Hello,

We sell drive equipment from a catalogue to small and medium builders of presses, pumps, winders and feed rolls. We need an AC servo motor with its matching drive, at 22 kW on three-phase 380 V. We expect to sell 1,500 sets a year. It should sit in the middle of the market: price matters, but a motor that comes back costs us more.

The motor must give 140 N m continuously at 1500 rpm and 280 N m in short bursts, and run up to 2000 rpm at light load. A belt may pull down on the middle of the shaft end with 3000 N.

It has to bolt to machines built for the IEC F215 flange: 180 mm spigot, four M12 bolts on a 215 mm circle. The shaft end is 42 k6 by 110 mm, with its shoulder in the flange's plane and a 12 mm key. Some buyers will stand the motor on a bed instead, so it needs feet as well. Behind the flange we have 650 mm, with 320 mm of width and 350 mm of height above the bed. The set may weigh 100 kg, and the motor will be lifted by crane.

Workshops reach 40 °C. Except where the shaft comes out, the closed motor must keep out dust and water jets (IP65). The drive goes on the back panel of a cabinet, within 225 mm width, 400 mm height and 225 mm depth, and must be finger-safe (IP20).

The drive must brake the load electrically. Users who stop often accept an extra unit outside it. No holding brake is needed. The shaft's angle must be known at power-up. Controllers will command it by pulses, analogue voltage, RS-485 or CAN, and a fitter must be able to set it up without a computer. Five minutes after switching off, it must be below 60 V inside.

Processes and suppliers are your choice.

Regards

**Design reasoning**

**What 140 N m asks of the magnets**

22 kW at 1500 rpm (157 rad/s) is 140 N m. An induction motor of this rating usually weighs well over 100 kg by itself, so the rotor carries permanent magnets.

The rotor measures 114.8 mm over its band and turns in a 117 mm stator bore, which leaves a 1.1 mm gap. The stack is 240 mm long. Rated torque then needs a shear in the gap of 140 / (2π × 0.0574² × 0.24) = 28 kPa, which takes blown air. At half that shear, about what still air allows, the stack doubles. The motor would then be about 700 mm long even without a fan, and we have 650.

The stator has 36 slots and the rotor 8 poles, so cogging repeats every 5°. The magnets lie in four rows of 60 mm. The rear two rows are turned 2.5°, half a period, against the front two. Turning the same lamination over does this, so one die serves all 480.

**Moving 1.4 kW out of a closed motor**

I estimate 1140 W lost in the winding and 300 W in the iron. A fan on the shaft would stop when the motor holds torque at standstill, so the fan has its own motor. It is a 172 mm axial unit at the rear, inside a 224 mm square jacket. At 250 m³/h the air warms by 1440 / (250/3600 × 1.2 × 1005) = 17 K.

The housing is a 200 mm square 6063 extrusion with notched corners, and five fins stand in each corner duct. An extrusion die gives these fins cheaply, and casting them 2.2 mm thick over this length would be hard. The estimate is 30 W/K from housing to air and 35 K from winding to housing: 40 + 1440/30 + 35 = 123 °C, against 155 for class F.

Aluminium grows away from the steel stator. The fit starts 0.25 mm tight and loses 175 × 11.5e-6 × 70 = 0.14 mm at 90 °C, so 0.11 mm remains.

**A shaft in two halves**

The shaft is 538 mm long and our lathe takes 300. It is therefore two C45 halves of 298 mm, shrunk together on a 36 mm spigot, 58 mm long and 0.05 mm tight. At about 87 MPa and a friction of 0.14 it holds some 1400 N m, five times the peak torque. The belt load bends the spigot with 143 N m, or 31 MPa, about a third of what such a joint in C45 bears for good.

The front bearing, a 6310, carries 3000 × 441.5/356 = 3.7 kN, or 3.8 with its share of the rotor. With a catalogue rating near 62 kN, that gives (62/3.8)³ × 10⁶ / (60 × 1500) = 48,000 h. It also locates the shaft, between a collar and a circlip and by a clamp ring behind the shield. The rear 6308 floats on a wave spring, so heat can lengthen the shaft.

**Flange, feet and lifting**

The M12 bolts come in from behind the flange. The housing's corners are cut to a 13 mm radius round each bolt, 1 mm clear of a 24 mm washer, and the jacket starts 96 mm behind the flange.

The feet are 12 mm steel plate, which puts the axis at 112 + 12 = 124 mm. The front foot sits ahead of the jacket, so a 12 mm block fills the step.

At a rear bed bolt, peak torque pulls 280 / 0.254 / 2 = 551 N and the belt 3000 × 94/316 / 2 = 446 N. That kilonewton acts 74 mm from the motor's screw. It gives 191 MPa even if the countersink is taken as cut right through, against a yield of 235.

Two lugs on the jacket take the crane's hooks. The load passes to the housing through eight M4 screws, about 95 N each if they share it evenly. Whether screws and lugs bear jerks and slanting slings is still to be worked out.

**Encoder and terminal box**

A bought 23-bit absolute encoder sits in a sealed chamber ahead of the fan. Its spring coupling allows 0.8 mm of axial travel each way.

The terminal box stands on a neck that passes through the jacket. Three leads of 10 mm² and the thermistor pair rise through the neck. The fan and encoder cables run outside the closed motor and enter the box's floor through glands.

**A drive with two rooms**

With everything in one space, cabinet dust would be drawn over the boards by the full cooling flow. A wall about 117 mm behind the front, made up of steel plates and the heat sink, therefore divides the case. The air duct lies behind it with the capacitor cans, the fins and, at the top, two 80 mm fans. Boards and live bars are in front, with only a small flow through slots.

The heat sink has 48 skived fins, 2 × 48 × 0.048 × 0.1145 = 0.53 m². I expect 500 W to warm it by about 35 K.

At 3.13 N m/A, peak torque needs 280 / 3.13 × √2 = 126 A, so the half-bridge modules are 150 A, 1200 V. The plus and minus bars are 2 mm copper laid over each other with a 0.5 mm film between, because loose wires would add inductance at every switching edge. Each output bar is 24 mm² and carries 45 A.

Four 3300 µF, 400 V cans stand in two series pairs. A 12 kΩ resistor across each half of the bus shares the voltage and drains it: 12,000 × 0.0066 × ln(540/60) = 174 s. A 150 W braking resistor is built in, and terminals take a larger one outside.

The control board stands at right angles to the front, so its sockets fill a narrow strip beside the right wall. The display and five keys sit above them.

**Processes for 1,500 a year**

Shields, terminal box and lid are gravity die cast in A356. Their moulds last at this volume, and pressure dies would cost far more. The drive's case is 1.2 mm sheet, laser cut, folded and mostly spot welded, with no tools of its own. Cutting leaves square edges on the sheet covers and the fan plate, so they are brushed round before painting. Laminations number 720,000 of each kind a year and justify progressive dies.

**Assembly and service**

The housing is warmed to 130 °C and the wound stator dropped in against a shoulder. The rotor follows with the front shield already on it, then the rear shield, encoder, jacket, feet and box. The fan goes on after them and comes off with four screws and a plug, which also opens the way to the encoder.

The drive is filled mostly from the front, deepest parts first; the heat sink, the balancing resistors with the thermal switch between them, and the terminal carrier go in from above. The control panel is built on the bench and fixed by four screws through the right wall.

**Check against the brief**

- 140 N m at 1500 rpm in 40 °C air: expected from the estimates above; to be tested in a heat run. The drive's own heat warms its cabinet above that; the airflow it needs there isn't worked out yet.
- 280 N m bursts: current (126 A of 150) and shaft (joint good for 1400 N m) suffice; to be tested. The feet's fatigue under repeated bursts must be calculated.
- 2000 rpm: to be tested. The motor's own voltage there is 3.13/√3 × 209 = 378 V, so almost none is left for load, and the drive weakens the magnets' field there. With 7 mm between rotor iron and stator, the winding has an estimated 1.2 mH a phase, or 1.0 Ω at 133 Hz. On mains 10% low the drive gives about 0.95 × 0.9 × 380/√3 = 188 V a phase. With 2 V lost in the copper, the weakening takes (378/√3 + 2 − 188) / 1.0 = 32 A. A quarter of the rated torque adds 11 A at right angles, which makes 34 A against the rated 45.
- 3000 N downward: met, by the sums for shaft, bearing and feet. An upward or sideways pull on the feet is not covered; such machines should use the flange.
- Flange, shaft end and feet: met, with a 180 mm spigot, four 14.5 mm holes on 215, a 42 k6 × 110 mm end with a 12 mm key, its shoulder in the flange's plane, and two feet.
- Motor size: met, at 567 mm behind the flange's face, 278 wide and 306 high over screw heads, against 650, 320 and 350.
- Drive size: met, at 201 × 350 × 199 mm against 225 × 400 × 225, but without plugs. These have 26 mm in front, so plugs that fit must be found.
- Mass: estimated at 88 kg; to be weighed. Both lugs sit at one point along the motor, so its tilt on the crane is also to be tried.
- IP65: sealed at every joint; to be tested. The fan stands outside the closed motor, where jets reach its 230 V, so fan and plug are bought to IP65 too, at some cost. IP20: air slots are at most 6 mm wide; to be tested.
- Braking: to be tested. The brake cuts in at 700 V, as 800 V would load each can to its full 400 V, with no margin for uneven sharing. The built-in 40 Ω resistor then takes 700²/40 = 12 kW, less than the 22 kW of a rated-torque stop from 1500 rpm. The drive therefore eases its braking torque so that the bus rises no further, and quick or frequent stops need the outside resistor. The energy that the built-in one takes in a single stop must be had from its maker.
- Angle at power-up, commands and set-up from the front: the encoder, sockets, display and keys are there; the boards are drawn bare, and their circuits and software are to be designed, then tested.
- Below 60 V in five minutes: 174 s nominal; to be tested. The worst case is after braking, from 700 V with cans 20% and resistors 5% high: 12,000 × 0.0066 × 1.26 × ln(700/60) = 245 s. Resistors of 15 kΩ would give a fifth less heat, but take 306 s.
- Price: not costed; to be done before release.

Other weak spots: the cans carry an estimated 20 to 24 A of ripple against a rating of 26, as there is no choke. That is too close for an estimate: it is to be measured at 22 kW, and a choke or stronger cans added if it comes out higher. Without the duct fans, the wall behind the balancing resistors gets too hot. The fans therefore run whenever the auxiliary supply does, which is down to 250 V on the bus; there each resistor gives off only 125²/12,000 = 1.3 W. If a fan fails and the wall reaches 90 °C, a thermal switch glued to it drops the drive's alarm output, which holds the machine's contactor.  This is to be tested with the fans stopped.

I hold the release until the tests and open points above are done.

design.py (build123d, millimetres) builds the pieces and their assembly, and ends with product, the parts list, where each made piece names the folder of its shop programs. Its other words: bodies: what moves as one, the first standing still; joins: how the copies of a body hold; joints: a tree, each at 0 in the pose drawn; loose: taken away before the rest moves; cables: drawn only; order: each copy with the way it comes from, and how far; show: about six seconds of the product at work; stands: false if it is held, hung or bolted down; mounted: what a wall, door or bench holds; yearly: how many are made in a year; spec: the ratings, loads, sizes and flows of such a product; drives: what moves each axis. Part 1 of 4:

FILE: design.py
"""22 kW AC servo kit: a fan-cooled 200-flange permanent-magnet motor and its three-phase 380 V drive."""

import math
from collections import namedtuple

from build123d import *


# ---------------------------------------------------------------- motor sizes
# Motor pieces have z along the shaft, 0 at the flange face, and y up.
AXIS_HEIGHT = 124
FRAME = 200
FLANGE_T, FLANGE_CLIP = 18, 18
SPIGOT_D, SPIGOT_H = 180, 4  # IEC 60072 flange F215: spigot 180, four holes 14.5 on 215
MOUNT_PCD, MOUNT_D = 215, 14.5
TIE_A, TIE_B, TIE_SINK, TIE_PORT_D = 35, 91, 8.5, 6
POCKET_R, POCKET_FLOOR = 83.5, -17
HUB_R, HUB_FACE = 55.5, -2
RIBS, RIB_T, RIB_TOP, RIB_R = 10, 3.5, -5, 1
CLAMP_SCREWS, CLAMP_R, BOSS_D, BOSS_TOP, CLAMP_SEAT = 5, 61, 15, -3.5, -12
WASHER = (5.3, 9, 1)  # bore, outside, thickness of the M5 sealing and stop washers
EJECTOR_R, EJECTOR_D = 47, 6
SEAL_D, SEAL_W, SEAL_SEAT = 80, 8, -12.5
FRONT_BEARING, FRONT_BEARING_Z = (50, 110, 27), -44  # 6310
REAR_BEARING = (40, 90, 23)  # 6308
K_FIT = 0.01  # middle of k5 on the journals and of k6 on the shaft end
CLAMP_RING = (98, 136, 8)  # bore, outside, thickness
REGISTER_L, REGISTER_PLAY = 10, 0.08
O_RING, GROOVE_D, GROOVE_W, GROOVE_AT = (171, 2), 171.8, 2.7, 5  # fitted, it is smaller than the mouth of the housing's lead-in
STOCK, DRAFT_OUT, DRAFT_IN, CAST_R = 1.5, 2, 3, 2

HOUSING_L, BORE, HOUSING_LEAD = 380, 175, 0.4
HOUSING_END = -FLANGE_T - HOUSING_L
BORE_STOCK, MOUTH_L = 1.5, 14  # a band of the extruded bore is left standing as the stator's shoulder
NOTCH, NOTCH_R = 63, 13  # round the flange's M12 bolts, with room for washer and socket
DUCT_FIN_T, DUCT_FIN_PITCH, DUCT_FIN_TIPS = 2.2, 7, (124, 127, 127, 127, 124)  # in the corner ducts; the tips are measured along the diagonal
SLOT_AT, SLOT_W, SLOT_DEPTH = 53, 9, 5
REED_AT, REED_W, REED_DEPTH = (41, 68), 2.5, 1
SPARE_Z = -27

JACKET, JACKET_CLIP, JACKET_WALL, SEAM = 224, 23, 3, 0.2
JACKET_FRONT = -114
JACKET_END, DUCT_FIN_FRONT = -560, JACKET_FRONT - 4
JACKET_SCREW_Z = (-137, -382)
TEE_AT, TEE_MOUTH, TEE_W, TEE_LIP, TEE_DEPTH = 82, 6.8, 10.8, 2.5, 8.5  # takes DIN 557 M6 square nuts
PORT_AT, PORT_D = 96, 4.2

LAMINATION, STACK_L, STACK_FRONT = 0.5, 240, -88
LAMINATIONS = round(STACK_L / LAMINATION)
STACK_END = STACK_FRONT - STACK_L
# The stator's shrink fit keeps 0.11 at a housing temperature of 90 C, which holds some 5000 N m; the housing is warmed to 130 C to take it.
STATOR_BORE, SLOTS, STATOR_SHRINK, SHRINK = 117, 36, 0.25, 0.04
STATOR_SLOT = [(58, 1.4), (59.5, 1.4), (60.5, 2.6), (79.5, 4.25)]  # radius, half width
PACK_GROOVE, STATOR_WELDS, ROTOR_WELDS = (3, 1), 6, 4  # width and depth of the grooves in which the packs are welded
END_TURN, END_TURN_R = 30, (60.5, 80.5)
ROTOR_D, POLES, MAGNET_ROWS, STAGGER = 103, 8, 4, 2.5
MAGNET_T, MAGNET_EDGE, MAGNET_SPAN, GLUE = 5.4, 1.9, 42.4, 0.05
POLE_RIB, ROTOR_HOLE_D, ROTOR_HOLE_R = (2, 1), 10, 41
BAND_T, RING_D, RING_T = 0.45, 112, 10

SHAFT_D, SHAFT_L, SHOULDER_Z = 42, 110, 0  # IEC 60072 shaft end 42 k6 x 110, its shoulder in the flange's plane
SHAFT_TIP = SHOULDER_Z + SHAFT_L
KEY_W, KEY_H, KEYWAY_DEPTH = 12, 8, 5  # DIN 6885 A
KEY_L, KEY_Z, KEYWAY_W = 90, SHOULDER_Z + SHAFT_L / 2, KEY_W - 0.03  # keyway P9
ROTOR_KEY_L, ROTOR_KEY_Z = 220, STACK_FRONT - STACK_L / 2
COLLAR_D, CORE_SEAT_D, NUT_THREAD, NUT_PITCH = 66, 58, 55, 2
# The ground spigot grips with 90 MPa: 1400 N m and 80 kN. The rated side load bends it with 30 MPa, a third of what it bears for good.
JOINT_Z, JOINT_D, JOINT_L, JOINT_SHRINK = -188, 36, 58, 0.05  # two halves shrunk together, as the lathe takes 300 at most
CIRCLIP_D, CIRCLIP_W = 47, 2.15  # DIN 471 groove for 50
STUB_D, STUB_Z, SHAFT_END = 9, -414, -428
SLEEVE_WALL, SLEEVE_COLLAR_D, SLEEVE_DRAFT, SLEEVE_DISH = 1.5, 68, 0.55, (7, 34, 0.4)  # the dish in its end lies between the sprue's pad and the rim
GRIP_W, GRIP_Z, GRIP_TIGHT = 1.2, (50, 62), 0.2  # three ribs in the sleeve: width, their lead-in, and how far each is pressed back

REAR_T, REAR_SIDE, SPRING_GAP = 12, 199, 4
REAR_FACE = HOUSING_END - REAR_T
CHAMBER_R, CHAMBER_END, CHAMBER_GRIP, COVER_T, COVER_R = (66, 82), -452, 16, 4, 77
COVER_GLAND_Y, ENCODER_R, ENCODER_CABLE_D = -48, 31, 5
COUPLING_D, COUPLING_T, COUPLING_PLAY = (42, 52), 0.3, 1.35  # the encoder's spring ring, with its room to each side
COVER_O_RING, COVER_GROOVE_W, COVER_GROOVE_DEPTH = (140, 2), 2.8, 1.6
FAN_D, FAN_L, FAN_R, FAN_PLATE_T, BLOWER_CABLE_D, PLATE_STUD = 172, 51, 81, 2, 5, (97, -25)

LUG_Z, LUG_T, LUG_FOOT, LUG_TOP, LUG_W = -203, 4, 74, 175, (82, 29)
LUG_EYE_Y, LUG_EYE_D, LUG_PITCH = 152, 26, 58
FOOT_L, FOOT_W, FOOT_T, FOOT_PITCH, FOOT_HOLE_D = 278, 36, 12, 254, 14
FRONT_FOOT_Z, FOOT_BLOCK_L = -39, 136
NECK_Z, NECK, NECK_SCREWS, LEAD_HOLE_D = -355, (34, 80), (19, 64), 24  # the rear foot lies under the neck
RISER_AT, RISER_Z, RISER_HOLE_D, RISER_STEM = 24.5, -467, 18, 10  # the blower's and the encoder's cable rise into the box through glands that line the jacket's holes

# The terminal box has x along the shaft and z up from its underside.
BOX_FRONT, BOX_W, BOX_H, BOX_WALL, BOX_FRONT_WALL = -316, 168, 57, 4.5, 8
BOX_L, BOX_CORNER_R = 170, 5
BOX_MID = BOX_FRONT - BOX_L / 2
LID_GASKET, NECK_GASKET, SOCKET_GASKET = (3, 2), (1.5, WASHER[2]), (1.5, 1.2)  # free and squeezed
BOX_LIFT, LID_STOP_D, PILLAR_R = 0.8, 8.5, 7.5  # the box stands on its neck alone, clear of the jacket
NECK_X, NECK_H = NECK_Z - BOX_MID, (JACKET - FRAME) / 2 + BOX_LIFT - NECK_GASKET[1]
NECK_FLOOR = 4
LID_LAP, LID_H, LID_T, LID_INSET = 2, 6, 3.5, 8
FITTING_Z, BIG_GLAND_Y, SMALL_GLAND_Y, SOCKET_Y, SOCKET_PITCH = 30, -22, 18, 54, 29
SOCKET_FLANGE, SOCKET_FACE, SOCKET_HOLE_D = 36, 3.5, 24
PAD_TOP, BLOCK_X, BLOCK_PITCH, STUD_PITCH = 16, -25, 96, 26
EARTH_PAD, STRIP_AT, STRIP_PITCH = (15, -62), (-29, -66), 52

# ---------------------------------------------------------------- drive sizes
# Drive pieces have x to the right, y back from the covers' face and z up from their lower edge.
DRIVE_AT, DRIVE_TURN = (-80, -475, 132), 22  # it hangs on the machine's panel
WIDTH, HEIGHT, DEPTH = 198, 322, 195
SHEET, BEND_R = 1.2, 1.2
BEND = SHEET + BEND_R
LIP, SPLIT_Z, SPLIT_GAP = 7.5, 70, 0.4
CASE_X, CASE_Z = WIDTH / 2 - SHEET - 0.6, (3, 319.5)
WALL_X = CASE_X - SHEET
CASE_FRONT, CASE_BACK = SHEET + BEND, DEPTH - SHEET - BEND
EAR, GUSSET_Y, LAP = 14, (162, 187), 13.5
HANG_X, HANG_D, HANG_INSET = 76, 7, 8
KEYHOLE_X, KEYHOLE_D, KEYHOLE_SHIFT, KEYHOLE_Z = 40, 13, 12, (327.5, 329)  # entry and seat: it hangs on two preset M6 screws
COVER_SCREW_X, COVER_SCREW_Z, COVER_HOLE_D = 89.5, (26, 82.5), 5
TOP_SCREW_Z = 313
TAB_W, TABS_Z = 15, ((17, 34), (52, 93))
LAMP_AT, LAMP_D = (-88, 60.5), 3.5
VENT_Y, VENT_Z, VENT_ROWS, VENT_PITCH, VENT = (137, 173), 26, 7, 11.3, (28, 6)
TOP_SCREWS = [(125, 297), (184, 297)]
PANEL_SCREWS = [(y, z) for y in (21, 69) for z in (168.5, 285)]
WINDOW_X, WINDOW_Z, PANEL_Y, PANEL_LAP = (31, 90), (142, 314), 1.5, 3.5
OVERLAY_X, OVERLAY_Z, OVERLAY_T = (33, 87), (273, 312), 0.25
DISPLAY_AT, DISPLAY = (55.8, 299.3), (33.5, 12.5, 8)
KEYS = [(42 + 7 * k, 287) for k in range(5)]
RUN_LAMP_AT, DISPLAY_POSTS = (83, 276.5), [(36.5, 277), (77.5, 306)]
RJ45, RJ45_Z = (13.5, 15.8, 21), (243.5, 259.7)
DSUB_W, CN2, CN1 = 12.5, (207.5, 53, 47.04, 38.4), (164.3, 30.8, 24.99, 16.3)  # IEC 60807 shells B and E: z, flange, posts, shell
BOARD_T, PANEL_POST, SHIELD_POST, DISPLAY_POST = 1.6, 18, 16, 8
CONTROL_X = WALL_X - PANEL_POST
PORT_X = CONTROL_X - BOARD_T
CONTROL_Y, CONTROL_Z, CONTROL_NOTCH = (4, 74.5), (146, 292), (15, 269)
DISPLAY_BOARD_X, DISPLAY_BOARD_Z = (30, 89), (271, 312)
RIBBON_AT, CONTROL_DISPLAY_PLUG, DISPLAY_PLUG = (66, 227), (-46, 285), (34, 299)

DUCT_Y, DUCT_TOP, RAIL_Z, WELD_FLANGE = 117, 162.5, (258, 279), 13
SINK_Y, SINK_Z, SINK_BASE = DUCT_Y + SHEET, (153.5, 268), 14
FINS, FIN_PITCH, FIN_T, FIN_H = 48, 4, 1, 48
SINK_X = ((FINS - 1) * FIN_PITCH + FIN_T) / 2
SINK_SCREWS, PROBE_AT = [(x, z) for x in (-88, 88) for z in (158, 263)], (66, 158)
# The standard 34 mm package has its M5 terminals 17 + 23 + 23 from a fixing hole.
MODULE, MODULE_Z, MODULE_SCREW_PITCH, MODULE_EAR, POST_PITCH = (34, 94, 30), 210, 80, 8, 23
OUT_Z, MINUS_Z, PLUS_Z = MODULE_Z - POST_PITCH, MODULE_Z, MODULE_Z + POST_PITCH
PHASE_X, CHOPPER_X, GATE_TAB = (-36, 0, 36), 72, (12, 41.5)
BRIDGE, BRIDGE_AT, BRIDGE_SCREW_PITCH, BRIDGE_POST_PITCH = (40, 80, 30), (-75, 203), 66, 20
CAN_D, CAN_L, CAN_POST, CAN_X, CAN_Z = 64, 96, (28.5, 4), 43, (44, 118)  # a can's terminals: pitch, height
CAN_HOLE_D, CAN_EAR = 69, (43, 40)  # the clamp's ears: radius, angle
BAR_Y, BAR_T, BAR_W, FILM_T, BAR_CLEAR = SINK_Y - MODULE[2], 2, 12, 0.5, 11  # BAR_CLEAR: from a terminal to the other pole's bar
BUS_W, BUS_LAP, FILM_LAP, SPINE_W = 18, 9, 4, 60
BUS_WASHER, TAB_T, LUG_PALM, LUG_REACH = (5.3, 10, BAR_T + FILM_T), 0.8, 1.2, (10, 20, 22)  # lugs: an angled one's offset and height, a straight one's length
FUSE_PITCH, FUSE_BLADE = 63.5, 1.2  # BS 88-4
SHELF_Y, SHELF_Z, SHELF_GROMMET = 105, (270, 316.5), (-84, 279)
RELAY_FEET, SUPPLY_AT, SUPPLY_PITCH = (54, 20), (38, 294), 96  # the relay's feet: pitch, height over its posts
PILLAR_L, CARRIER_POST, CARRIER_T = 35, 45, 2
OUT_Y, CARRIER_Y = BAR_Y - PILLAR_L, DUCT_Y - CARRIER_POST - CARRIER_T
CARRIER_X, CARRIER_Z, TONGUE_X, TONGUE_TOP = 93, (7, 112), (-62, 52), 174
CARRIER_SCREWS = [(x, z) for x in (-87, 87) for z in (44, 105)]
POLE_PITCH, STRIP_Z, STRIP_ROW, STRIP_EAR_X = 17, 73, 10, 84  # L1 L2 L3 U V W B1+ B2 B3; the installer has 59 below his row
POLE_X = [POLE_PITCH * (k - 4) for k in range(9)]
JOG_Z, SENSOR_Z, SENSOR_EAR, EARTH_STUDS = 121, 166, 18, [(-76, 30), (76, 30)]  # at JOG_Z the outer output bars are back over their poles
ENTRY_Y, ENTRY_D, SADDLE_Z, SADDLE_PITCH, SADDLE_R = 61, 28, 14, 34, 10  # an entry and a clamp under each group of three poles
POWER_X, POWER_Z, POWER_POST, POWER_SCREWS = (-58, 56), (110, 269), 80, [(-50, 263), (42, 263), (-18, 149), (18, 149)]
CHANNEL_X, BARRIER_Z, BARRIER_SLOT = [16 * k - 52 for k in range(7)], 197, (8, 1.5)  # the gate drivers: U, V and W low and high, then the brake
GATE_PLUGS, COLLECTOR_TABS = [(x + 0.5, 236) for x in CHANNEL_X], [(x + 5.5, 251) for x in CHANNEL_X]
SENSOR_PLUGS = [(x, 115) for x in (-14, -1, 12)]
POWER_PLUGS = {"sense": (-52, 116), "probe": (25, 115), "resistor": (36, 115), "supply": (-52, 171), "fan 1": (-53, 160), "fan 2": (-53, 150), "relay": (-53, 140), "ribbon": (49, 140)}
BUS_BOARD_Y, BUS_BOARD_Z, BUS_POST, BUS_SCREWS = (5, 44), (96, 240), 10, [(24, 102), (24, 234)]  # on the left wall
BUS_PLUGS, PRECHARGE_AT, PRECHARGE_PITCH = {"lamp": (10, 122), "sense": (26, 120), "bus": (25, 173), "mains": (24, 220)}, (24, 280), 40
DUCT_FAN, DUCT_FAN_PITCH, DUCT_FAN_HOLE_D, DUCT_FANS = (80, 38), 71.5, 4.3, [(-41, 152.5), (41, 152.5)]
FAN_SCREW_HEAD, DUCT_GROMMET, DUCT_GROMMET_D = 7.2, (80, 90), 10
BRAKE_Z, BRAKE_PITCH, FOOT_PLATE = 210, 150, 3  # the braking resistor lies behind the fins, downstream of the cans
BALANCER, BALANCER_PITCH, BALANCER_Y, BALANCER_Z, BALANCER_GROMMET = (20, 40, 15), 30, (140, 170), 122, (-84, 72)  # the balancing resistors lie in the duct, on the left wall
THERMAL_SWITCH = (7.5, 20, 4)  # glued to the wall between them

PITCH = {3: 0.5, 4: 0.7, 5: 0.8, 6: 1, 8: 1.25, 12: 1.75, 16: 1.5, 32: 1.5}
CLEAR = {3: 3.4, 4: 4.5, 5: 5.5, 6: 6.6, 8: 9}
CLINCH_D, STANDOFF_D = 5.4, {3: 4.2, 4: 7.1}
CUT = Mode.SUBTRACT


# ---------------------------------------------------------------- patterns and features
def tan(degrees):
    return math.tan(math.radians(degrees))


def polar(r, degrees):
    return r * math.cos(math.radians(degrees)), r * math.sin(math.radians(degrees))


def ring_of(r, count, start=0):
    return [polar(r, start + 360 * k / count) for k in range(count)]


def corners(a, b, x=0, y=0):
    return [(x + i * a / 2, y + j * b / 2) for i in (-1, 1) for j in (-1, 1)]


def both_ways(v, mid=0):
    return mid - v, mid + v


def fourfold(eighth):
    """The whole outline of a square section from the eighth that runs from +y to the diagonal."""
    quarter = eighth + [(v, u) for u, v in eighth[::-1]]
    return [p for k in range(4) for u, v in quarter for p in [((u, v), (v, -u), (-u, -v), (-v, u))[k]]]


def groove(at, width, depth, face):
    return [(at - width / 2, face), (at - width / 2, face - depth), (at + width / 2, face - depth), (at + width / 2, face)]


def polygon(points, mode=Mode.ADD):
    points = list(points)
    turning = sum(a[0] * b[1] - a[1] * b[0] for a, b in zip(points, points[1:] + points[:1]))
    Polygon(*(points if turning > 0 else points[::-1]), align=None, mode=mode)


def block(x, y, z, mode=Mode.ADD):
    with Locations((sum(x) / 2, sum(y) / 2, sum(z) / 2)):
        Box(abs(x[1] - x[0]), abs(y[1] - y[0]), abs(z[1] - z[0]), mode=mode)


def rods(points, d, z, mode=Mode.ADD):
    with Locations(*[(x, y, sum(z) / 2) for x, y in points]):
        Cylinder(d / 2, abs(z[1] - z[0]), mode=mode)


def prism(points, z, mode=Mode.ADD, taper=0):
    with BuildSketch(Plane.XY.offset(z[0])) as outline:
        polygon(points)
    extrude(outline.sketch, amount=z[1] - z[0], taper=taper, mode=mode)


def drafted(sketch, z, draft, mode=Mode.ADD):
    """The sketch at z[0], drawn to z[1] with its walls leaning in."""
    with BuildPart(mode=Mode.PRIVATE) as body:
        extrude(sketch, amount=abs(z[1] - z[0]), taper=draft)
        if z[1] < z[0]:
            mirror(about=Plane.XY, mode=Mode.REPLACE)
    with Locations((0, 0, z[0])):
        add(body.part, mode=mode)


def hexagon(points, flats, z, mode=Mode.ADD):
    with BuildSketch(Plane.XY.offset(z[0])) as outline:
        with Locations(*points):
            RegularPolygon(flats / 2, 6, major_radius=False)
    extrude(outline.sketch, amount=z[1] - z[0], mode=mode)


def spin(profile, mode=Mode.ADD, rounded=()):
    """rounded: the numbers of the corners that get the foundry's radius."""
    with BuildSketch(Plane.XZ) as section:
        polygon(profile)
        for k in rounded:
            fillet(section.vertices().sort_by_distance(profile[k])[0], CAST_R)
    revolve(section.sketch, Axis.Z, mode=mode)


def tube(bore, outside, z, mode=Mode.ADD):
    spin([(bore / 2, z[0]), (outside / 2, z[0]), (outside / 2, z[1]), (bore / 2, z[1])], mode)


def fold(middle, out, up, width, reach):
    """A square bend with its flange. middle: of the sheet's edge, on the inner face; reach: from that face."""
    with BuildSketch(Plane(middle, x_dir=out, z_dir=Vector(out).cross(Vector(up)))) as section:
        with BuildLine():
            RadiusArc((0, -SHEET), (BEND, BEND_R), -BEND)
            Polyline((BEND, BEND_R), (BEND, reach), (BEND_R, reach), (BEND_R, BEND_R))
            RadiusArc((BEND_R, BEND_R), (0, 0), BEND_R)
            Line((0, 0), (0, -SHEET))
        make_face()
    extrude(section.sketch, amount=width / 2, both=True)


def pierce(plane, *sets):
    """Round holes through a sheet that lies in the plane: (points, diameter) for each set."""
    with BuildSketch(plane) as holes:
        for points, d in sets:
            with Locations(*points):
                Circle(d / 2)
    extrude(holes.sketch, amount=2 * SHEET, both=True, mode=CUT)


def grille(radii, width, spoke):
    """Four arcs of slot on each radius, between spokes."""
    with BuildSketch(mode=Mode.PRIVATE) as slots:
        for r in radii:
            gap = math.degrees(math.asin((spoke + width) / 2 / r))
            for k in range(4):
                SlotArc(Edge.make_circle(r, start_angle=45 + 90 * k + gap, end_angle=135 + 90 * k - gap), width)
    return slots.sketch


# A set of machined holes. kind: "drill", "flat" (counterbore), "tap" or "sink" (countersunk to mouth).
Holes = namedtuple("Holes", "plane points kind d depth mouth", defaults=[0])


def drill_size(holes):
    """Diameter and full depth of the drill: a tap drill goes three pitches past the thread."""
    if holes.kind == "tap":
        return round(holes.d - PITCH[holes.d] + 0.01, 1), holes.depth + 3 * PITCH[holes.d]
    return holes.d, holes.depth


def bore_holes(*sets):
    for holes in sets:
        d, depth = drill_size(holes)
        r, point = holes.d / 2, 0 if holes.kind == "flat" else d / 2 / tan(59)
        mouth = [(holes.mouth / 2, 0), (r, r - holes.mouth / 2)] if holes.mouth else [(r, 0)]
        thread = [(r, -holes.depth), (d / 2, -holes.depth)] if holes.kind == "tap" else []
        with BuildPart(mode=Mode.PRIVATE) as tool:
            spin([(0, 0), *mouth, *thread, (d / 2, -depth), (0, -depth - point)])
        with Locations(*on(holes.plane, holes.points)):
            add(tool.part, mode=CUT)


def on(plane, points):
    return [plane.location * Pos(x, y) for x, y in points]


def facing_front(z):
    return Plane.XY.offset(z)


def facing_rear(z):
    return Plane((0, 0, z), x_dir=(-1, 0, 0), z_dir=(0, 0, -1))


def motor_side(degrees, at):
    """A side of the motor (0 far, 90 top, 180 near, 270 bottom); its points are (across, z)."""
    return Plane((*polar(at, degrees), 0), x_dir=(*polar(1, degrees + 90), 0), z_dir=(*polar(1, degrees), 0))


def drive_front(y):
    """Faces the covers; its points are (x, z)."""
    return Plane.XZ.offset(-y)


# ---------------------------------------------------------------- motor: shields and housing
TIES, TIE_PORTS = fourfold([(TIE_A, TIE_B)]), corners(2 * TIE_B, 2 * TIE_A)
CLAMPS = ring_of(CLAMP_R, CLAMP_SCREWS, 180)
COVER_SCREWS, ENCODER_SCREWS = ring_of(COVER_R, 4, 45), ring_of(ENCODER_R, 2)
BEARING_SHOULDER = FRONT_BEARING_Z + FRONT_BEARING[2]
HUB_END = FRONT_BEARING_Z + 0.3  # the bearing stands proud, so the clamp ring bears on it
REGISTER_R = (BORE - REGISTER_PLAY) / 2
FRONT_PARTING, REAR_PARTING = -FLANGE_T - STOCK, HOUSING_END + STOCK

FRONT_FACE_CUT = [(POCKET_R - 3, SPIGOT_H), (SPIGOT_D / 2 - 0.8, SPIGOT_H), (SPIGOT_D / 2, SPIGOT_H - 0.8), (SPIGOT_D / 2, 0), (132, 0)]
SEAL_CUT = [(SEAL_D / 2 + 2, HUB_FACE + 1), (SEAL_D / 2, HUB_FACE - 1), (SEAL_D / 2, SEAL_SEAT), (35, SEAL_SEAT), (35, -21)]
FRONT_REGISTER_CUT = [(76, -FLANGE_T - REGISTER_L), (REGISTER_R - 0.8, -FLANGE_T - REGISTER_L), (REGISTER_R, -FLANGE_T - REGISTER_L + 0.8), (REGISTER_R, -FLANGE_T), (132, -FLANGE_T)]
FRONT_SEAT_CUT = [(FRONT_BEARING[1] / 2 + 0.8, HUB_END), (FRONT_BEARING[1] / 2, HUB_END + 0.8), (FRONT_BEARING[1] / 2, BEARING_SHOULDER), (49, BEARING_SHOULDER), (49, BEARING_SHOULDER + 2), (32, BEARING_SHOULDER + 2)]
FRONT_GROOVE_Z = both_ways(GROOVE_W / 2, -FLANGE_T - GROOVE_AT)
FRONT_SHIELD_HOLES = [
    Holes(facing_front(0), ring_of(MOUNT_PCD / 2, 4, 45), "drill", MOUNT_D, FLANGE_T + 1),
    Holes(facing_front(0), TIES, "drill", CLEAR[8], FLANGE_T + 1),
    Holes(facing_front(0), TIES, "flat", 13.5, TIE_SINK),
    Holes(facing_front(BOSS_TOP), CLAMPS, "drill", CLEAR[5], BOSS_TOP - HUB_END + 1),
    Holes(facing_front(BOSS_TOP), CLAMPS, "flat", WASHER[1] + 0.5, BOSS_TOP - CLAMP_SEAT),
]


def front_shield_casting():
    top, end, lean = SPIGOT_H + STOCK, HUB_END - STOCK, tan(DRAFT_IN)
    with BuildPart() as casting:
        prism(fourfold([(FRAME / 2 - FLANGE_CLIP, FRAME / 2)]), (FRONT_PARTING, STOCK), taper=DRAFT_OUT)
        spin([(0, STOCK), (SPIGOT_D / 2 + 2, STOCK), (SPIGOT_D / 2 + 1.5, top), (0, top)])
        # the pocket round the hub, and the cored seal bore
        spin([(POCKET_R, top), (POCKET_R - 22 * lean, POCKET_FLOOR), (HUB_R + 16 * lean, POCKET_FLOOR), (HUB_R, HUB_FACE), (38.5, HUB_FACE),
              (38, SEAL_SEAT + STOCK), (33.5, SEAL_SEAT + STOCK), (33, FRONT_PARTING), (0, FRONT_PARTING), (0, top)], CUT, rounded=(1, 2, 5))
        with BuildPart() as ribs:
            with BuildSketch(Plane.XY.offset(POCKET_FLOOR - 1)):
                with PolarLocations((HUB_R + POCKET_R) / 2, RIBS):
                    Rectangle(POCKET_R - HUB_R + 6, RIB_T + 1.5)
            extrude(amount=RIB_TOP - POCKET_FLOOR + 1, taper=DRAFT_IN)
            fillet(ribs.edges().group_by(Axis.Z)[-1].group_by(SortBy.LENGTH, tol_digits=1)[-1], RIB_R)
            with Locations(*[(x, y, BOSS_TOP) for x, y in CLAMPS]):
                Cone(BOSS_D / 2 + 0.8, BOSS_D / 2, BOSS_TOP - POCKET_FLOOR + 1, align=(Align.CENTER, Align.CENTER, Align.MAX))
        fillet(casting.edges(Select.NEW), RIB_R)
        with Locations(*[(x, y, HUB_FACE) for x, y in ring_of(EJECTOR_R, CLAMP_SCREWS, 180)]):
            Cone(EJECTOR_D / 2 - 0.2, EJECTOR_D / 2 + 0.2, 0.8, mode=CUT)
        # register and bearing boss
        spin([(53.5 - 26 * lean, FRONT_PARTING), (REGISTER_R + 2.2, FRONT_PARTING), (REGISTER_R + 1.5, FRONT_PARTING - REGISTER_L), (80, FRONT_PARTING - REGISTER_L),
              (78.5, -23.5), (69.3, -23.5), (68, end), (53.5, end)], rounded=(4, 5))
    return casting.part


def make_front_shield():
    with BuildPart() as shield:
        add(front_shield_casting())
        spin([*FRONT_FACE_CUT, (132, 10), (POCKET_R - 3, 10)], CUT)
        spin([*SEAL_CUT, (0, -21), (0, HUB_FACE + 1)], CUT)
        spin([*FRONT_REGISTER_CUT, (132, -50), (76, -50)], CUT)
        spin([(72, HUB_END), *FRONT_SEAT_CUT, (32, -50), (72, -50)], CUT)
        tube(GROOVE_D, BORE + 1, FRONT_GROOVE_Z, CUT)
        bore_holes(*FRONT_SHIELD_HOLES)
    return shield.part


REAR_BOSS = HOUSING_END + REAR_BEARING[2]
REAR_REGISTER_CUT = [(76, HOUSING_END + REGISTER_L), (REGISTER_R - 0.8, HOUSING_END + REGISTER_L), (REGISTER_R, HOUSING_END + REGISTER_L - 0.8), (REGISTER_R, HOUSING_END), (122, HOUSING_END)]
REAR_SEAT_R = REAR_BEARING[1] / 2 + 0.01  # the rear bearing floats
REAR_SEAT_CUT = [(REAR_SEAT_R + 0.8, REAR_BOSS), (REAR_SEAT_R, REAR_BOSS - 0.8), (REAR_SEAT_R, HOUSING_END - SPRING_GAP), (18, HOUSING_END - SPRING_GAP), (18, REAR_FACE - 3)]
REAR_GROOVE_Z = both_ways(GROOVE_W / 2, HOUSING_END + GROOVE_AT)
ENCODER_PAD_R = 38
COVER_GROOVE = (COVER_O_RING[0], COVER_O_RING[0] + 2 * COVER_GROOVE_W)
REAR_SHIELD_HOLES = [
    Holes(facing_rear(REAR_FACE), TIES, "drill", CLEAR[8], REAR_T + 1),
    Holes(facing_rear(CHAMBER_END), COVER_SCREWS, "tap", 4, 9, 4.6),
    Holes(facing_rear(REAR_FACE), ENCODER_SCREWS, "tap", 3, 9, 3.6),
]


def rear_shield_casting():
    back, end, half = REAR_FACE - STOCK, CHAMBER_END - STOCK, REAR_SIDE / 2
    with BuildPart() as casting:
        with BuildSketch(mode=Mode.PRIVATE) as plate:
            polygon(fourfold([(NOTCH - 2, half), (NOTCH, NOTCH + 7)]))
        drafted(plate.sketch, (REAR_PARTING, back), DRAFT_OUT)
        # encoder chamber
        spin([(0, back), (CHAMBER_R[1] + 2.5, back), (CHAMBER_R[1] + 1, end), (0, end)])
        spin([(0, end), (CHAMBER_R[0] + 2, end), (CHAMBER_R[0], REAR_FACE), (ENCODER_PAD_R + 1.5, REAR_FACE), (ENCODER_PAD_R, back), (17, back), (16.2, REAR_PARTING - 4), (0, REAR_PARTING - 4)], CUT, rounded=(2,))
        # register and bearing boss
        spin([(79, REAR_PARTING), (REGISTER_R + 2.2, REAR_PARTING), (REGISTER_R + 1.5, REAR_PARTING + REGISTER_L), (80, REAR_PARTING + REGISTER_L)])
        spin([(0, REAR_PARTING), (53.7, REAR_PARTING), (52.5, REAR_BOSS + STOCK), (0, REAR_BOSS + STOCK)])
        spin([(0, REAR_BOSS + STOCK), (43.5, REAR_BOSS + STOCK), (42.2, REAR_PARTING - 4), (0, REAR_PARTING - 4)], CUT, rounded=(2,))
        fillet([e for e in casting.edges().filter_by(GeomType.CIRCLE).filter_by_position(Axis.Z, *both_ways(0.1, REAR_PARTING)) if 50 < e.radius < 80], CAST_R)
    return casting.part


def make_rear_shield():
    with BuildPart() as shield:
        add(rear_shield_casting())
        spin([*REAR_REGISTER_CUT, (122, REAR_BOSS + 5), (76, REAR_BOSS + 5)], CUT)
        spin([(56, REAR_BOSS), *REAR_SEAT_CUT, (0, REAR_FACE - 3), (0, REAR_BOSS + 5), (56, REAR_BOSS + 5)], CUT)
        tube(GROOVE_D, BORE + 1, REAR_GROOVE_Z, CUT)
        rods([(0, 0)], 2 * CHAMBER_R[1] + 6, (CHAMBER_END, CHAMBER_END - 3), CUT)
        tube(2 * CHAMBER_R[1], 2 * CHAMBER_R[1] + 6, (CHAMBER_END, CHAMBER_END + CHAMBER_GRIP), CUT)
        rods([(0, 0)], 2 * ENCODER_PAD_R + 6, (REAR_FACE, REAR_FACE - 3), CUT)
        rods(TIES, 14, (REAR_FACE, REAR_FACE - 3), CUT)
        tube(*COVER_GROOVE, (CHAMBER_END, CHAMBER_END + COVER_GROOVE_DEPTH), CUT)
        bore_holes(*REAR_SHIELD_HOLES)
    return shield.part


def slot_pairs(*zs):
    return [(u, z) for z in zs for u in both_ways(SLOT_AT)]


SIDES = (0, 90, 180, 270)
SLOT_FLOOR = FRAME / 2 - SLOT_DEPTH
NECK_POINTS = corners(NECK_SCREWS[1], NECK_SCREWS[0], 0, NECK_Z)
HOUSING_END_HOLES = [Holes(facing_front(-FLANGE_T), TIES, "tap", 8, 18, 8.6), Holes(facing_rear(HOUSING_END), TIES, "tap", 8, 16, 8.6)]
HOUSING_SIDE_HOLES = [
    *[Holes(motor_side(side, SLOT_FLOOR), slot_pairs(*JACKET_SCREW_Z), "tap", 4, 10) for side in SIDES],
    Holes(motor_side(180, SLOT_FLOOR), [(-SLOT_AT, SPARE_Z)], "tap", 4, 10),
    Holes(motor_side(270, SLOT_FLOOR), slot_pairs(FRONT_FOOT_Z, NECK_Z), "tap", 8, 14),
    Holes(motor_side(90, FRAME / 2), NECK_POINTS, "tap", 5, 11, 5.6),
    Holes(motor_side(90, FRAME / 2), [(0, NECK_Z)], "drill", LEAD_HOLE_D + 1, 16),
]


def housing_outline():
    face = FRAME / 2
    eighth = [*groove(REED_AT[0], REED_W, REED_DEPTH, face), *groove(SLOT_AT, SLOT_W, SLOT_DEPTH, face), (NOTCH, face), (NOTCH, NOTCH)]
    with BuildSketch(mode=Mode.PRIVATE) as outline:
        polygon(dict.fromkeys(fourfold(eighth)))
        fillet([v for v in outline.vertices() if abs(v.X) == abs(v.Y) == NOTCH], NOTCH_R)
        fillet([v for v in outline.vertices() if {abs(v.X), abs(v.Y)} == {NOTCH, face}], 2.5)
    return outline.sketch


def housing_section():
    """The extrusion, with five fins in each corner."""
    with BuildSketch(mode=Mode.PRIVATE) as section:
        add(housing_outline())
        with PolarLocations(0, 4, 45):
            for k, tip in enumerate(DUCT_FIN_TIPS):
                with Locations(((tip + BORE / 2) / 2, (k - 2) * DUCT_FIN_PITCH)):
                    SlotOverall(tip - BORE / 2, DUCT_FIN_T)
        Circle(BORE / 2 - BORE_STOCK, mode=CUT)
        with Locations(*TIE_PORTS):  # four tie holes run right through, to bolt it down for boring
            Circle(TIE_PORT_D / 2, mode=CUT)
    return section.sketch


def housing_bores(r):
    """The seat of the stator and rear shield, and that of the front shield, with lead-ins for stator and O-rings."""
    return [[(r + HOUSING_LEAD, z), (r, z + 3 * HOUSING_LEAD * way), (r, end)] for z, way, end in ((HOUSING_END, 1, STACK_FRONT), (-FLANGE_T, -1, -FLANGE_T - MOUTH_L))]


def make_housing():
    with BuildPart() as housing:
        extrude(Pos(0, 0, HOUSING_END) * housing_section(), amount=HOUSING_L)
        with BuildSketch(facing_front(DUCT_FIN_FRONT)):  # ahead of the jacket the fins make way for the flange's bolts
            Rectangle(FRAME, FRAME)
            add(housing_outline(), mode=CUT)
        extrude(amount=-FLANGE_T - DUCT_FIN_FRONT, mode=CUT)
        for bore in housing_bores(BORE / 2):
            spin([(0, bore[0][1]), *bore, (0, bore[-1][1])], CUT)
        bore_holes(*HOUSING_END_HOLES, *HOUSING_SIDE_HOLES)
    return housing.part


def air_cover_section():
    """One corner of the jacket: two legs that stand on the housing, and the corner duct between them."""
    face, seat = JACKET / 2, FRAME / 2
    under, lip, floor = face - JACKET_WALL, face - TEE_LIP, face - TEE_DEPTH
    (m0, m1), (t0, t1) = both_ways(TEE_MOUTH / 2, TEE_AT), both_ways(TEE_W / 2, TEE_AT)
    inside = [(92, 92), (88, floor - 2.5), (74, floor - 2.5), (74, under), (SLOT_AT + 8, under), (SLOT_AT + 8, seat), (SLOT_AT - 8, seat), (SLOT_AT - 8, under),
              (4, under), (4, seat), (SEAM, seat)]
    outside = [(SEAM, face), *groove(REED_AT[0], REED_W, REED_DEPTH, face), *groove(SLOT_AT, SLOT_W, SLOT_DEPTH, face), *groove(REED_AT[1], REED_W, REED_DEPTH, face),
               (m0, face), (m0, lip), (t0, lip), (t0, floor), (t1, floor), (t1, lip), (m1, lip), (m1, face), (face - JACKET_CLIP, face)]
    leg = inside + outside
    with BuildSketch() as section:
        polygon(leg + [(v, u) for u, v in leg[:0:-1]])
        with Locations((PORT_AT, PORT_AT)):
            Circle(PORT_D / 2, mode=CUT)
    return section.sketch


JACKET_FLOOR = JACKET / 2 - SLOT_DEPTH
NECK_WINDOW = (NECK[1] / 2 + 1, NECK[0] + 1.5, 3.5)  # reach from the seam, length, corner radius
AIR_COVER_HOLES = [
    Holes(motor_side(90, JACKET_FLOOR), [(-SLOT_AT, z) for z in JACKET_SCREW_Z], "drill", CLEAR[4], 8),
    Holes(motor_side(0, JACKET_FLOOR), [(SLOT_AT, z) for z in JACKET_SCREW_Z], "drill", CLEAR[4], 8),
    Holes(motor_side(90, JACKET_FLOOR), [(-SLOT_AT, NECK_Z)], "drill", 8.4, 8),
    Holes(motor_side(90, JACKET / 2), [(-RISER_AT, RISER_Z)], "drill", RISER_HOLE_D, JACKET_WALL + 1),
    Holes(facing_rear(JACKET_END), [(-PORT_AT, PORT_AT)], "tap", 5, 13),
]


def make_right_air_cover():
    with BuildPart() as cover:
        extrude(Pos(0, 0, JACKET_END) * air_cover_section(), amount=JACKET_FRONT - JACKET_END)
        with BuildSketch(motor_side(90, JACKET / 2)):
            with Locations((0, NECK_Z)):
                RectangleRounded(2 * NECK_WINDOW[0], *NECK_WINDOW[1:])
        extrude(amount=-14, mode=CUT)
        bore_holes(*AIR_COVER_HOLES)
    return cover.part


def make_left_air_cover():
    with BuildPart() as cover:
        add(make_right_air_cover())
        mirror(about=Plane.YZ, mode=Mode.REPLACE)
    return cover.part


CLAMP_RING_HOLES = [Holes(facing_front(CLAMP_RING[2]), CLAMPS, "tap", 5, CLAMP_RING[2] + 2)]


def make_clamp_ring():
    with BuildPart() as ring:
        tube(*CLAMP_RING[:2], (0, CLAMP_RING[2]))
        bore_holes(*CLAMP_RING_HOLES)
    return ring.part


ENCODER_COVER_HOLES = [Holes(facing_front(COVER_T), [(0, COVER_GLAND_Y)], "tap", 16, COVER_T + 3)]


def make_encoder_cover():
    with BuildPart() as cover:
        rods([(0, 0)], 2 * CHAMBER_R[1] + 3, (0, COVER_T))
        rods(COVER_SCREWS, CLEAR[4], (0, COVER_T), CUT)
        bore_holes(*ENCODER_COVER_HOLES)
    return cover.part


PORTS, FAN_SCREWS = corners(2 * PORT_AT, 2 * PORT_AT), ring_of(FAN_R, 4, 45)


def make_fan_plate():
    with BuildPart() as plate:
        with BuildSketch() as outline:
            polygon(fourfold([(JACKET / 2 - JACKET_CLIP, JACKET / 2)]))
            fillet(outline.vertices(), 3)
            add(grille(range(30, 72, 8), 5.5, 5), mode=CUT)
        extrude(amount=FAN_PLATE_T)
        rods(PORTS, CLEAR[5], (0, FAN_PLATE_T), CUT)
        rods(FAN_SCREWS, CLEAR[4], (0, FAN_PLATE_T), CUT)
        rods([PLATE_STUD], 5, (0, FAN_PLATE_T), CUT)
    return plate.part


LUG_SCREWS = [(u, TEE_AT) for u in both_ways(LUG_PITCH / 2)]


def make_lifting_lug():
    with BuildPart() as lug:
        with BuildSketch() as outline:
            Polygon((-LUG_W[0] / 2, LUG_FOOT), (LUG_W[0] / 2, LUG_FOOT), (LUG_W[1] / 2, LUG_TOP), (-LUG_W[1] / 2, LUG_TOP), align=None)
            fillet(outline.vertices(), 3)
        extrude(amount=LUG_T)
        rods([(0, LUG_EYE_Y)], LUG_EYE_D, (0, LUG_T), CUT)
        rods(LUG_SCREWS, CLEAR[6], (0, LUG_T), CUT)
    return lug.part


FOOT_SCREWS, FOOT_BOLTS = ([(u, 0) for u in both_ways(half)] for half in (SLOT_AT, FOOT_PITCH / 2))
FOOT_HOLES = [Holes(facing_rear(0), FOOT_SCREWS, "sink", CLEAR[8], FOOT_T + 1, 19.9), Holes(facing_rear(0), FOOT_BOLTS, "drill", FOOT_HOLE_D, FOOT_T + 1)]


def make_foot():
    with BuildPart() as foot:
        with BuildSketch():
            RectangleRounded(FOOT_L, FOOT_W, 1.5)
        extrude(amount=FOOT_T)
        bore_holes(*FOOT_HOLES)
    return foot.part


def make_foot_block():
    with BuildPart() as spacer:
        with BuildSketch():
            RectangleRounded(FOOT_BLOCK_L, FOOT_W, 1.5)
        extrude(amount=FOOT_T)
        rods(FOOT_SCREWS, 10, (0, FOOT_T), CUT)
    return spacer.part


# ---------------------------------------------------------------- motor: stator and rotor
def stator_slot(inset=0.0, start=0):
    side = [(r - inset * (r == STATOR_SLOT[-1][0]), w - inset) for r, w in STATOR_SLOT[start:]]
    return [(r, -w) for r, w in side] + side[::-1]


def pack_grooves(d, count, start):
    width, depth = PACK_GROOVE
    with PolarLocations(d / 2, count, start):
        Rectangle(2 * depth, width, mode=CUT)


SLOT_START = 180 / SLOTS  # each weld lies behind a tooth


def make_stator_lamination():
    with BuildPart() as lamination:
        with BuildSketch():
            Circle((BORE + STATOR_SHRINK) / 2)
            Circle(STATOR_BORE / 2, mode=CUT)
            with PolarLocations(0, SLOTS, SLOT_START):
                polygon(stator_slot(), CUT)
            pack_grooves(BORE, STATOR_WELDS, 0)
        extrude(amount=LAMINATION)
    return lamination.part


def make_winding():  # the coil sides in their slot liners, and the laced end turns
    with BuildPart() as winding:
        with BuildSketch(Plane.XY.offset(-12)):
            with PolarLocations(0, SLOTS, SLOT_START):
                polygon(stator_slot(GLUE, 2))
        extrude(amount=STACK_L + 24)
        with BuildSketch(Plane.XZ):
            with Locations(*[(sum(END_TURN_R) / 2 - 0.5, z) for z in both_ways(STACK_L / 2 + END_TURN / 2 + 2.5, STACK_L / 2)]):
                RectangleRounded(END_TURN_R[1] - END_TURN_R[0] + 1, END_TURN - 5, 6)
        revolve(axis=Axis.Z)
    return winding.part


ROTOR_HOLES = ring_of(ROTOR_HOLE_R, POLES, STAGGER / 2 + 180 / POLES)


def make_rotor_lamination():  # the poles stand half the stagger off the keyway, so a turned-over pack is staggered
    with BuildPart() as lamination:
        with BuildSketch():
            Circle(ROTOR_D / 2)
            with PolarLocations(ROTOR_D / 2, POLES, STAGGER / 2 + 180 / POLES):
                Rectangle(2 * POLE_RIB[1], POLE_RIB[0])
            pack_grooves(ROTOR_D, ROTOR_WELDS, STAGGER / 2)
            Circle((CORE_SEAT_D - SHRINK) / 2, mode=CUT)
            with Locations((0, CORE_SEAT_D / 2 - KEYWAY_DEPTH + KEY_H / 2)):
                Rectangle(KEY_W + 0.06, KEY_H + 0.6, mode=CUT)
            with Locations(*ROTOR_HOLES):
                Circle(ROTOR_HOLE_D / 2, mode=CUT)
        extrude(amount=LAMINATION)
    return lamination.part


MAGNET_R, MAGNET_L = ROTOR_D / 2 + GLUE, STACK_L / MAGNET_ROWS


def make_magnet():
    half = MAGNET_SPAN / 2
    with BuildPart() as magnet:
        with BuildSketch():
            with BuildLine():
                seat = ThreePointArc(polar(MAGNET_R, -half), (MAGNET_R, 0), polar(MAGNET_R, half))
                crown = ThreePointArc(polar(MAGNET_R + MAGNET_EDGE, -half), (MAGNET_R + MAGNET_T, 0), polar(MAGNET_R + MAGNET_EDGE, half))
                Line(seat @ 0, crown @ 0)
                Line(seat @ 1, crown @ 1)
            make_face()
        extrude(amount=MAGNET_L / 2 - 0.1, both=True)
    return magnet.part


def make_ring(bore, outside, width):
    with BuildPart() as ring:
        tube(bore, outside, (0, width))
    return ring.part


RING_BORE = CORE_SEAT_D + 0.04


def make_balance_ring():
    with BuildPart() as ring:
        tube(RING_BORE, RING_D, (0, RING_T))
        chamfer(ring.edges().filter_by(GeomType.CIRCLE), 0.5)
    return ring.part


def steps(z, way, *lands):
    """A turned outline from the end face at z: (diameter, z where it ends, lead-in chamfer) for each land."""
    outline = []
    for d, end, lead in lands:
        outline += [(d / 2 - lead, z), (d / 2, z + way * lead)] if lead else [(d / 2, z)]
        outline.append((d / 2, z := end))
    return outline


COLLAR_END = STACK_FRONT + RING_T
NUT_Z = STACK_END - RING_T
THREAD_Z = (NUT_Z, NUT_Z - 14)
CIRCLIP_Z = (BEARING_SHOULDER, BEARING_SHOULDER + CIRCLIP_W)
END_D, FRONT_JOURNAL, REAR_JOURNAL = SHAFT_D + K_FIT, FRONT_BEARING[0] + K_FIT, REAR_BEARING[0] + K_FIT
STUB_FIT = STUB_D - 0.01  # g6 in the encoder's hub
DRIVE_END = steps(SHAFT_TIP, -1, (END_D, SHOULDER_Z, 1.5), (FRONT_JOURNAL, FRONT_BEARING_Z, 1), (COLLAR_D, COLLAR_END, 0.5))
SOCKET_END = steps(JOINT_Z, 1, (CORE_SEAT_D, COLLAR_END, 0.3))

SOCKET_BORE = [(JOINT_D / 2 + 1.2, JOINT_Z), (JOINT_D / 2, JOINT_Z + 1.2), (JOINT_D / 2, JOINT_Z + JOINT_L + 2), (17, JOINT_Z + JOINT_L + 2)]
SPIGOT_FIT = JOINT_D + JOINT_SHRINK
SPIGOT_END = [*steps(JOINT_Z + JOINT_L, -1, (SPIGOT_FIT, JOINT_Z + 1, 1)), (SPIGOT_FIT / 2 + 1, JOINT_Z), *steps(JOINT_Z, -1, (CORE_SEAT_D, NUT_Z + 4, 0.3))]
ENCODER_END = steps(SHAFT_END, 1, (STUB_FIT, STUB_Z, 0.5), (20, HOUSING_END, 0.5), (REAR_JOURNAL, REAR_BOSS, 1), (49, THREAD_Z[1], 0.5), (NUT_THREAD, NUT_Z + 4, 1.5))
RELIEF_D = 52
TIP_HOLE = Holes(facing_front(SHAFT_TIP), [(0, 0)], "tap", 12, 28, 15)
STUB_HOLE = Holes(facing_rear(SHAFT_END), [(0, 0)], "tap", 4, 10, 5)


def keyway(d, z, length):
    with BuildSketch(motor_side(90, d / 2 - KEYWAY_DEPTH)) as slot:
        with Locations((0, z)):
            SlotCenterToCenter(length - KEY_W, KEYWAY_W, rotation=90)
    extrude(slot.sketch, amount=KEY_H, mode=CUT)


def make_front_shaft():
    with BuildPart() as shaft:
        spin([(0, SHAFT_TIP), *DRIVE_END, *SOCKET_END[::-1], *SOCKET_BORE[:3], (0, SOCKET_BORE[2][1])])
        tube(CIRCLIP_D, COLLAR_D, CIRCLIP_Z, CUT)
        bore_holes(TIP_HOLE)
        keyway(SHAFT_D, KEY_Z, KEY_L)
        keyway(CORE_SEAT_D, ROTOR_KEY_Z, ROTOR_KEY_L)
    return shaft.part


def make_rear_shaft():
    with BuildPart() as shaft:
        spin([(0, JOINT_Z + JOINT_L), *SPIGOT_END, *ENCODER_END[::-1], (0, SHAFT_END)])
        tube(RELIEF_D, COLLAR_D, (NUT_Z, NUT_Z + 4), CUT)
        bore_holes(STUB_HOLE)
        keyway(CORE_SEAT_D, ROTOR_KEY_Z, ROTOR_KEY_L)
    return shaft.part


def sleeve_form(wall):
    """The sleeve's inside (wall 0) or outside, from its mouth at z = 0: a cone with a ridge over the key."""
    length, r = SHAFT_L + wall, SHAFT_D / 2 + 0.2 + wall
    with BuildPart(mode=Mode.PRIVATE) as form:
        spin([(0, 0), (r + length * tan(SLEEVE_DRAFT), 0), (r, length), (0, length)])
        fillet(form.edges().group_by(Axis.Z)[-1], 0.8 + wall)
        with BuildSketch():
            with Locations((0, SHAFT_D / 2 - 2)):
                RectangleRounded(KEY_W + 3 + 2 * wall, 13.5 + 2 * wall, 1.6 + wall)
        extrude(amount=length, taper=SLEEVE_DRAFT)
    return form.part


def make_shaft_sleeve():
    with BuildPart() as sleeve:
        add(sleeve_form(SLEEVE_WALL))
        spin([(0, 0), (SLEEVE_COLLAR_D / 2, 0), (SLEEVE_COLLAR_D / 2 - 0.2, SLEEVE_WALL), (0, SLEEVE_WALL)])
        add(sleeve_form(0), mode=CUT)
        (pad, rim, depth), end = SLEEVE_DISH, SHAFT_L + SLEEVE_WALL
        spin([(pad / 2, end), (rim / 2, end), (rim / 2 - depth, end - depth), (pad / 2 + depth, end - depth)], CUT)
        crest, root = SHAFT_D / 2 - GRIP_TIGHT, SHAFT_D / 2 + 1.2
        for angle in (30, 150, 270):  # the ribs that grip the shaft
            with BuildSketch(Plane.XZ.rotated((0, 0, angle))):
                polygon([(root, GRIP_Z[0]), (crest, GRIP_Z[1]), (crest, SHAFT_L + 0.5), (root, SHAFT_L + 0.5)])
            extrude(amount=GRIP_W / 2, both=True)
    return sleeve.part


# ---------------------------------------------------------------- motor: terminal box
LID_SCREWS = corners(BOX_L - 2 * LID_INSET, BOX_W - 2 * LID_INSET)
BOX_NECK_SCREWS = corners(*NECK_SCREWS, NECK_X)
BLOCK_SCREWS, STRIP_SCREWS = [(BLOCK_X, y) for y in both_ways(BLOCK_PITCH / 2)], [(x, STRIP_AT[1]) for x in both_ways(STRIP_PITCH / 2, STRIP_AT[0])]
RISERS = [(RISER_Z - BOX_MID, y) for y in both_ways(RISER_AT)]  # blower, encoder
BOX_WALL_FACE = Plane.YZ.offset(BOX_L / 2)
SOCKET_SCREWS = corners(SOCKET_PITCH, SOCKET_PITCH, SOCKET_Y, FITTING_Z)
BOX_TOP_HOLES = [
    Holes(facing_front(BOX_H), LID_SCREWS, "tap", 5, 11, 5.6),
    Holes(facing_front(PAD_TOP), [*BLOCK_SCREWS, *STRIP_SCREWS, EARTH_PAD], "tap", 5, 9.5, 5.6),
    Holes(facing_front(BOX_WALL), BOX_NECK_SCREWS, "drill", CLEAR[5], BOX_WALL + NECK_H + 1),
    Holes(facing_front(BOX_WALL), [(NECK_X, 0)], "drill", LEAD_HOLE_D, BOX_WALL + NECK_H + 1),
    Holes(facing_front(BOX_WALL), RISERS, "tap", 16, BOX_WALL + 3),
]
BOX_FRONT_HOLES = [
    Holes(BOX_WALL_FACE, [(BIG_GLAND_Y, FITTING_Z)], "tap", 32, BOX_FRONT_WALL + 5),
    Holes(BOX_WALL_FACE, [(SMALL_GLAND_Y, FITTING_Z)], "tap", 16, BOX_FRONT_WALL + 5),
    Holes(BOX_WALL_FACE, [(SOCKET_Y, FITTING_Z)], "drill", SOCKET_HOLE_D, BOX_FRONT_WALL + 3),
    Holes(BOX_WALL_FACE, SOCKET_SCREWS, "tap", 3, 5.3),
]


def box_opening():
    """Inside the rim, between the four corner pillars."""
    with BuildSketch(mode=Mode.PRIVATE) as opening:
        with Locations(((BOX_WALL - BOX_FRONT_WALL) / 2, 0)):
            Rectangle(BOX_L - BOX_WALL - BOX_FRONT_WALL, BOX_W - 2 * BOX_WALL)
        with Locations(*corners(BOX_L, BOX_W)):
            RectangleRounded(2 * (LID_INSET + PILLAR_R), 2 * (LID_INSET + PILLAR_R), PILLAR_R, mode=CUT)
        offset(amount=-BOX_CORNER_R)
        offset(amount=BOX_CORNER_R)
    return opening.sketch


def box_room(z, depth):
    """The room inside the box or its lid, from the rim at z."""
    with BuildPart(mode=Mode.PRIVATE) as room:
        drafted(box_opening(), (z, z + depth), DRAFT_OUT)
        fillet(room.edges().filter_by_position(Axis.Z, *both_ways(0.1, z + depth)), CAST_R)
    return room.part


def terminal_box_casting():
    rim, extra = BOX_H + STOCK, STOCK + BOX_H * tan(DRAFT_OUT)
    with BuildPart() as casting:
        with BuildSketch(mode=Mode.PRIVATE) as walls:
            with Locations((extra / 2, 0)):
                RectangleRounded(BOX_L + extra, BOX_W, 5)
        drafted(walls.sketch, (rim, 0), DRAFT_OUT)
        with BuildSketch(mode=Mode.PRIVATE) as neck:  # reaches through the jacket
            with Locations((NECK_X, 0)):
                RectangleRounded(*NECK, 4)
        drafted(neck.sketch, (0, -NECK_H - STOCK), DRAFT_OUT)
        add(box_room(rim, BOX_WALL - rim), mode=CUT)
        with BuildSketch(mode=Mode.PRIVATE) as well:  # hollows the neck
            with Locations((NECK_X, 0)):
                SlotOverall(NECK_SCREWS[1] - 4, NECK_SCREWS[0] + 1, rotation=90)
                SlotOverall(NECK[1] - 8, 9, rotation=90)
                Circle(LEAD_HOLE_D / 2 + 1.8)
        drafted(well.sketch, (BOX_WALL, NECK_FLOOR - NECK_H), DRAFT_IN, CUT)
        with Locations(*[(x, y, -NECK_H - STOCK) for x, y in BOX_NECK_SCREWS]):  # cored leads of the screw holes
            Cone(2.5, 1.9, NECK_H + STOCK, align=(Align.CENTER, Align.CENTER, Align.MIN), mode=CUT)
        with Locations(*[(x, y, (PAD_TOP + BOX_WALL - 1) / 2) for x, y in BOX_TOP_HOLES[1].points]):  # pads
            Cone(7, 6, PAD_TOP - BOX_WALL + 1)
    return casting.part


def make_terminal_box():
    with BuildPart() as box:
        add(terminal_box_casting())
        wide = both_ways(BOX_L)
        block(wide, wide, (BOX_H, BOX_H + 5), CUT)
        block(wide, wide, (-NECK_H, -NECK_H - 5), CUT)
        block((BOX_L / 2, BOX_L), wide, wide, CUT)
        bore_holes(*BOX_TOP_HOLES, *BOX_FRONT_HOLES)
    return box.part


LID_HOLES = [Holes(facing_front(LID_H), LID_SCREWS, "drill", CLEAR[5], LID_H + LID_GASKET[1] + 1)]


def box_lid_casting():
    with BuildPart() as casting:
        with BuildSketch():
            RectangleRounded(BOX_L + 2 * LID_LAP, BOX_W + 2 * LID_LAP, 5)
        extrude(amount=LID_H, taper=DRAFT_IN)
        fillet(casting.edges().group_by(Axis.Z)[-1], 1.5)
        add(box_room(0, LID_H - LID_T), mode=CUT)
        with Locations(*LID_SCREWS):  # stops that set the gasket's squeeze and earth the lid
            Cone(LID_STOP_D / 2 - 0.2, LID_STOP_D / 2, LID_GASKET[1], align=(Align.CENTER, Align.CENTER, Align.MAX))
    return casting.part


def make_box_lid():
    with BuildPart() as lid:
        add(box_lid_casting())
        bore_holes(*LID_HOLES)
    return lid.part


def make_lid_gasket():
    with BuildPart() as gasket:
        with BuildSketch():
            RectangleRounded(BOX_L, BOX_W, 5)
            add(box_opening(), mode=CUT)
        extrude(amount=LID_GASKET[0])
        rods(LID_SCREWS, LID_STOP_D, (0, LID_GASKET[0]), CUT)
    return gasket.part


def make_neck_gasket():
    with BuildPart() as gasket:
        with BuildSketch():
            RectangleRounded(*NECK, 4)
        extrude(amount=NECK_GASKET[0])
        rods([(0, 0)], LEAD_HOLE_D + 1, (0, NECK_GASKET[0]), CUT)
        rods(corners(*NECK_SCREWS), WASHER[1], (0, NECK_GASKET[0]), CUT)  # they hold the stop washers
    return gasket.part


# ---------------------------------------------------------------- drive: case
X, Y, Z = Vector(1, 0, 0), Vector(0, 1, 0), Vector(0, 0, 1)
EAR_Z = (-EAR, HEIGHT + EAR)
FLAT_X = WALL_X - BEND  # half the flat width of a plate that is flanged to both walls
TOP_UNDER = CASE_Z[1] - SHEET
SENSOR_SCREWS = [(x - SENSOR_EAR, SENSOR_Z) for x in PHASE_X]
STRIP_EARS = [(x, STRIP_Z) for x in both_ways(STRIP_EAR_X)]
SADDLES = [(x, SADDLE_Z) for x in POLE_X[1::3]]
SADDLE_SCREWS, ENTRIES = [(u, z) for x, z in SADDLES for u in both_ways(SADDLE_PITCH / 2, x)], [(x, ENTRY_Y) for x, _ in SADDLES]
CARRIER_NUTS = STRIP_EARS + SENSOR_SCREWS + SADDLE_SCREWS + POWER_SCREWS[2:]
CANS = [(x, z) for z in CAN_Z for x in both_ways(CAN_X)]
CAN_SCREWS = [(x + u, z + v) for x, z in CANS for u, v in ring_of(CAN_EAR[0], 2, CAN_EAR[1])]
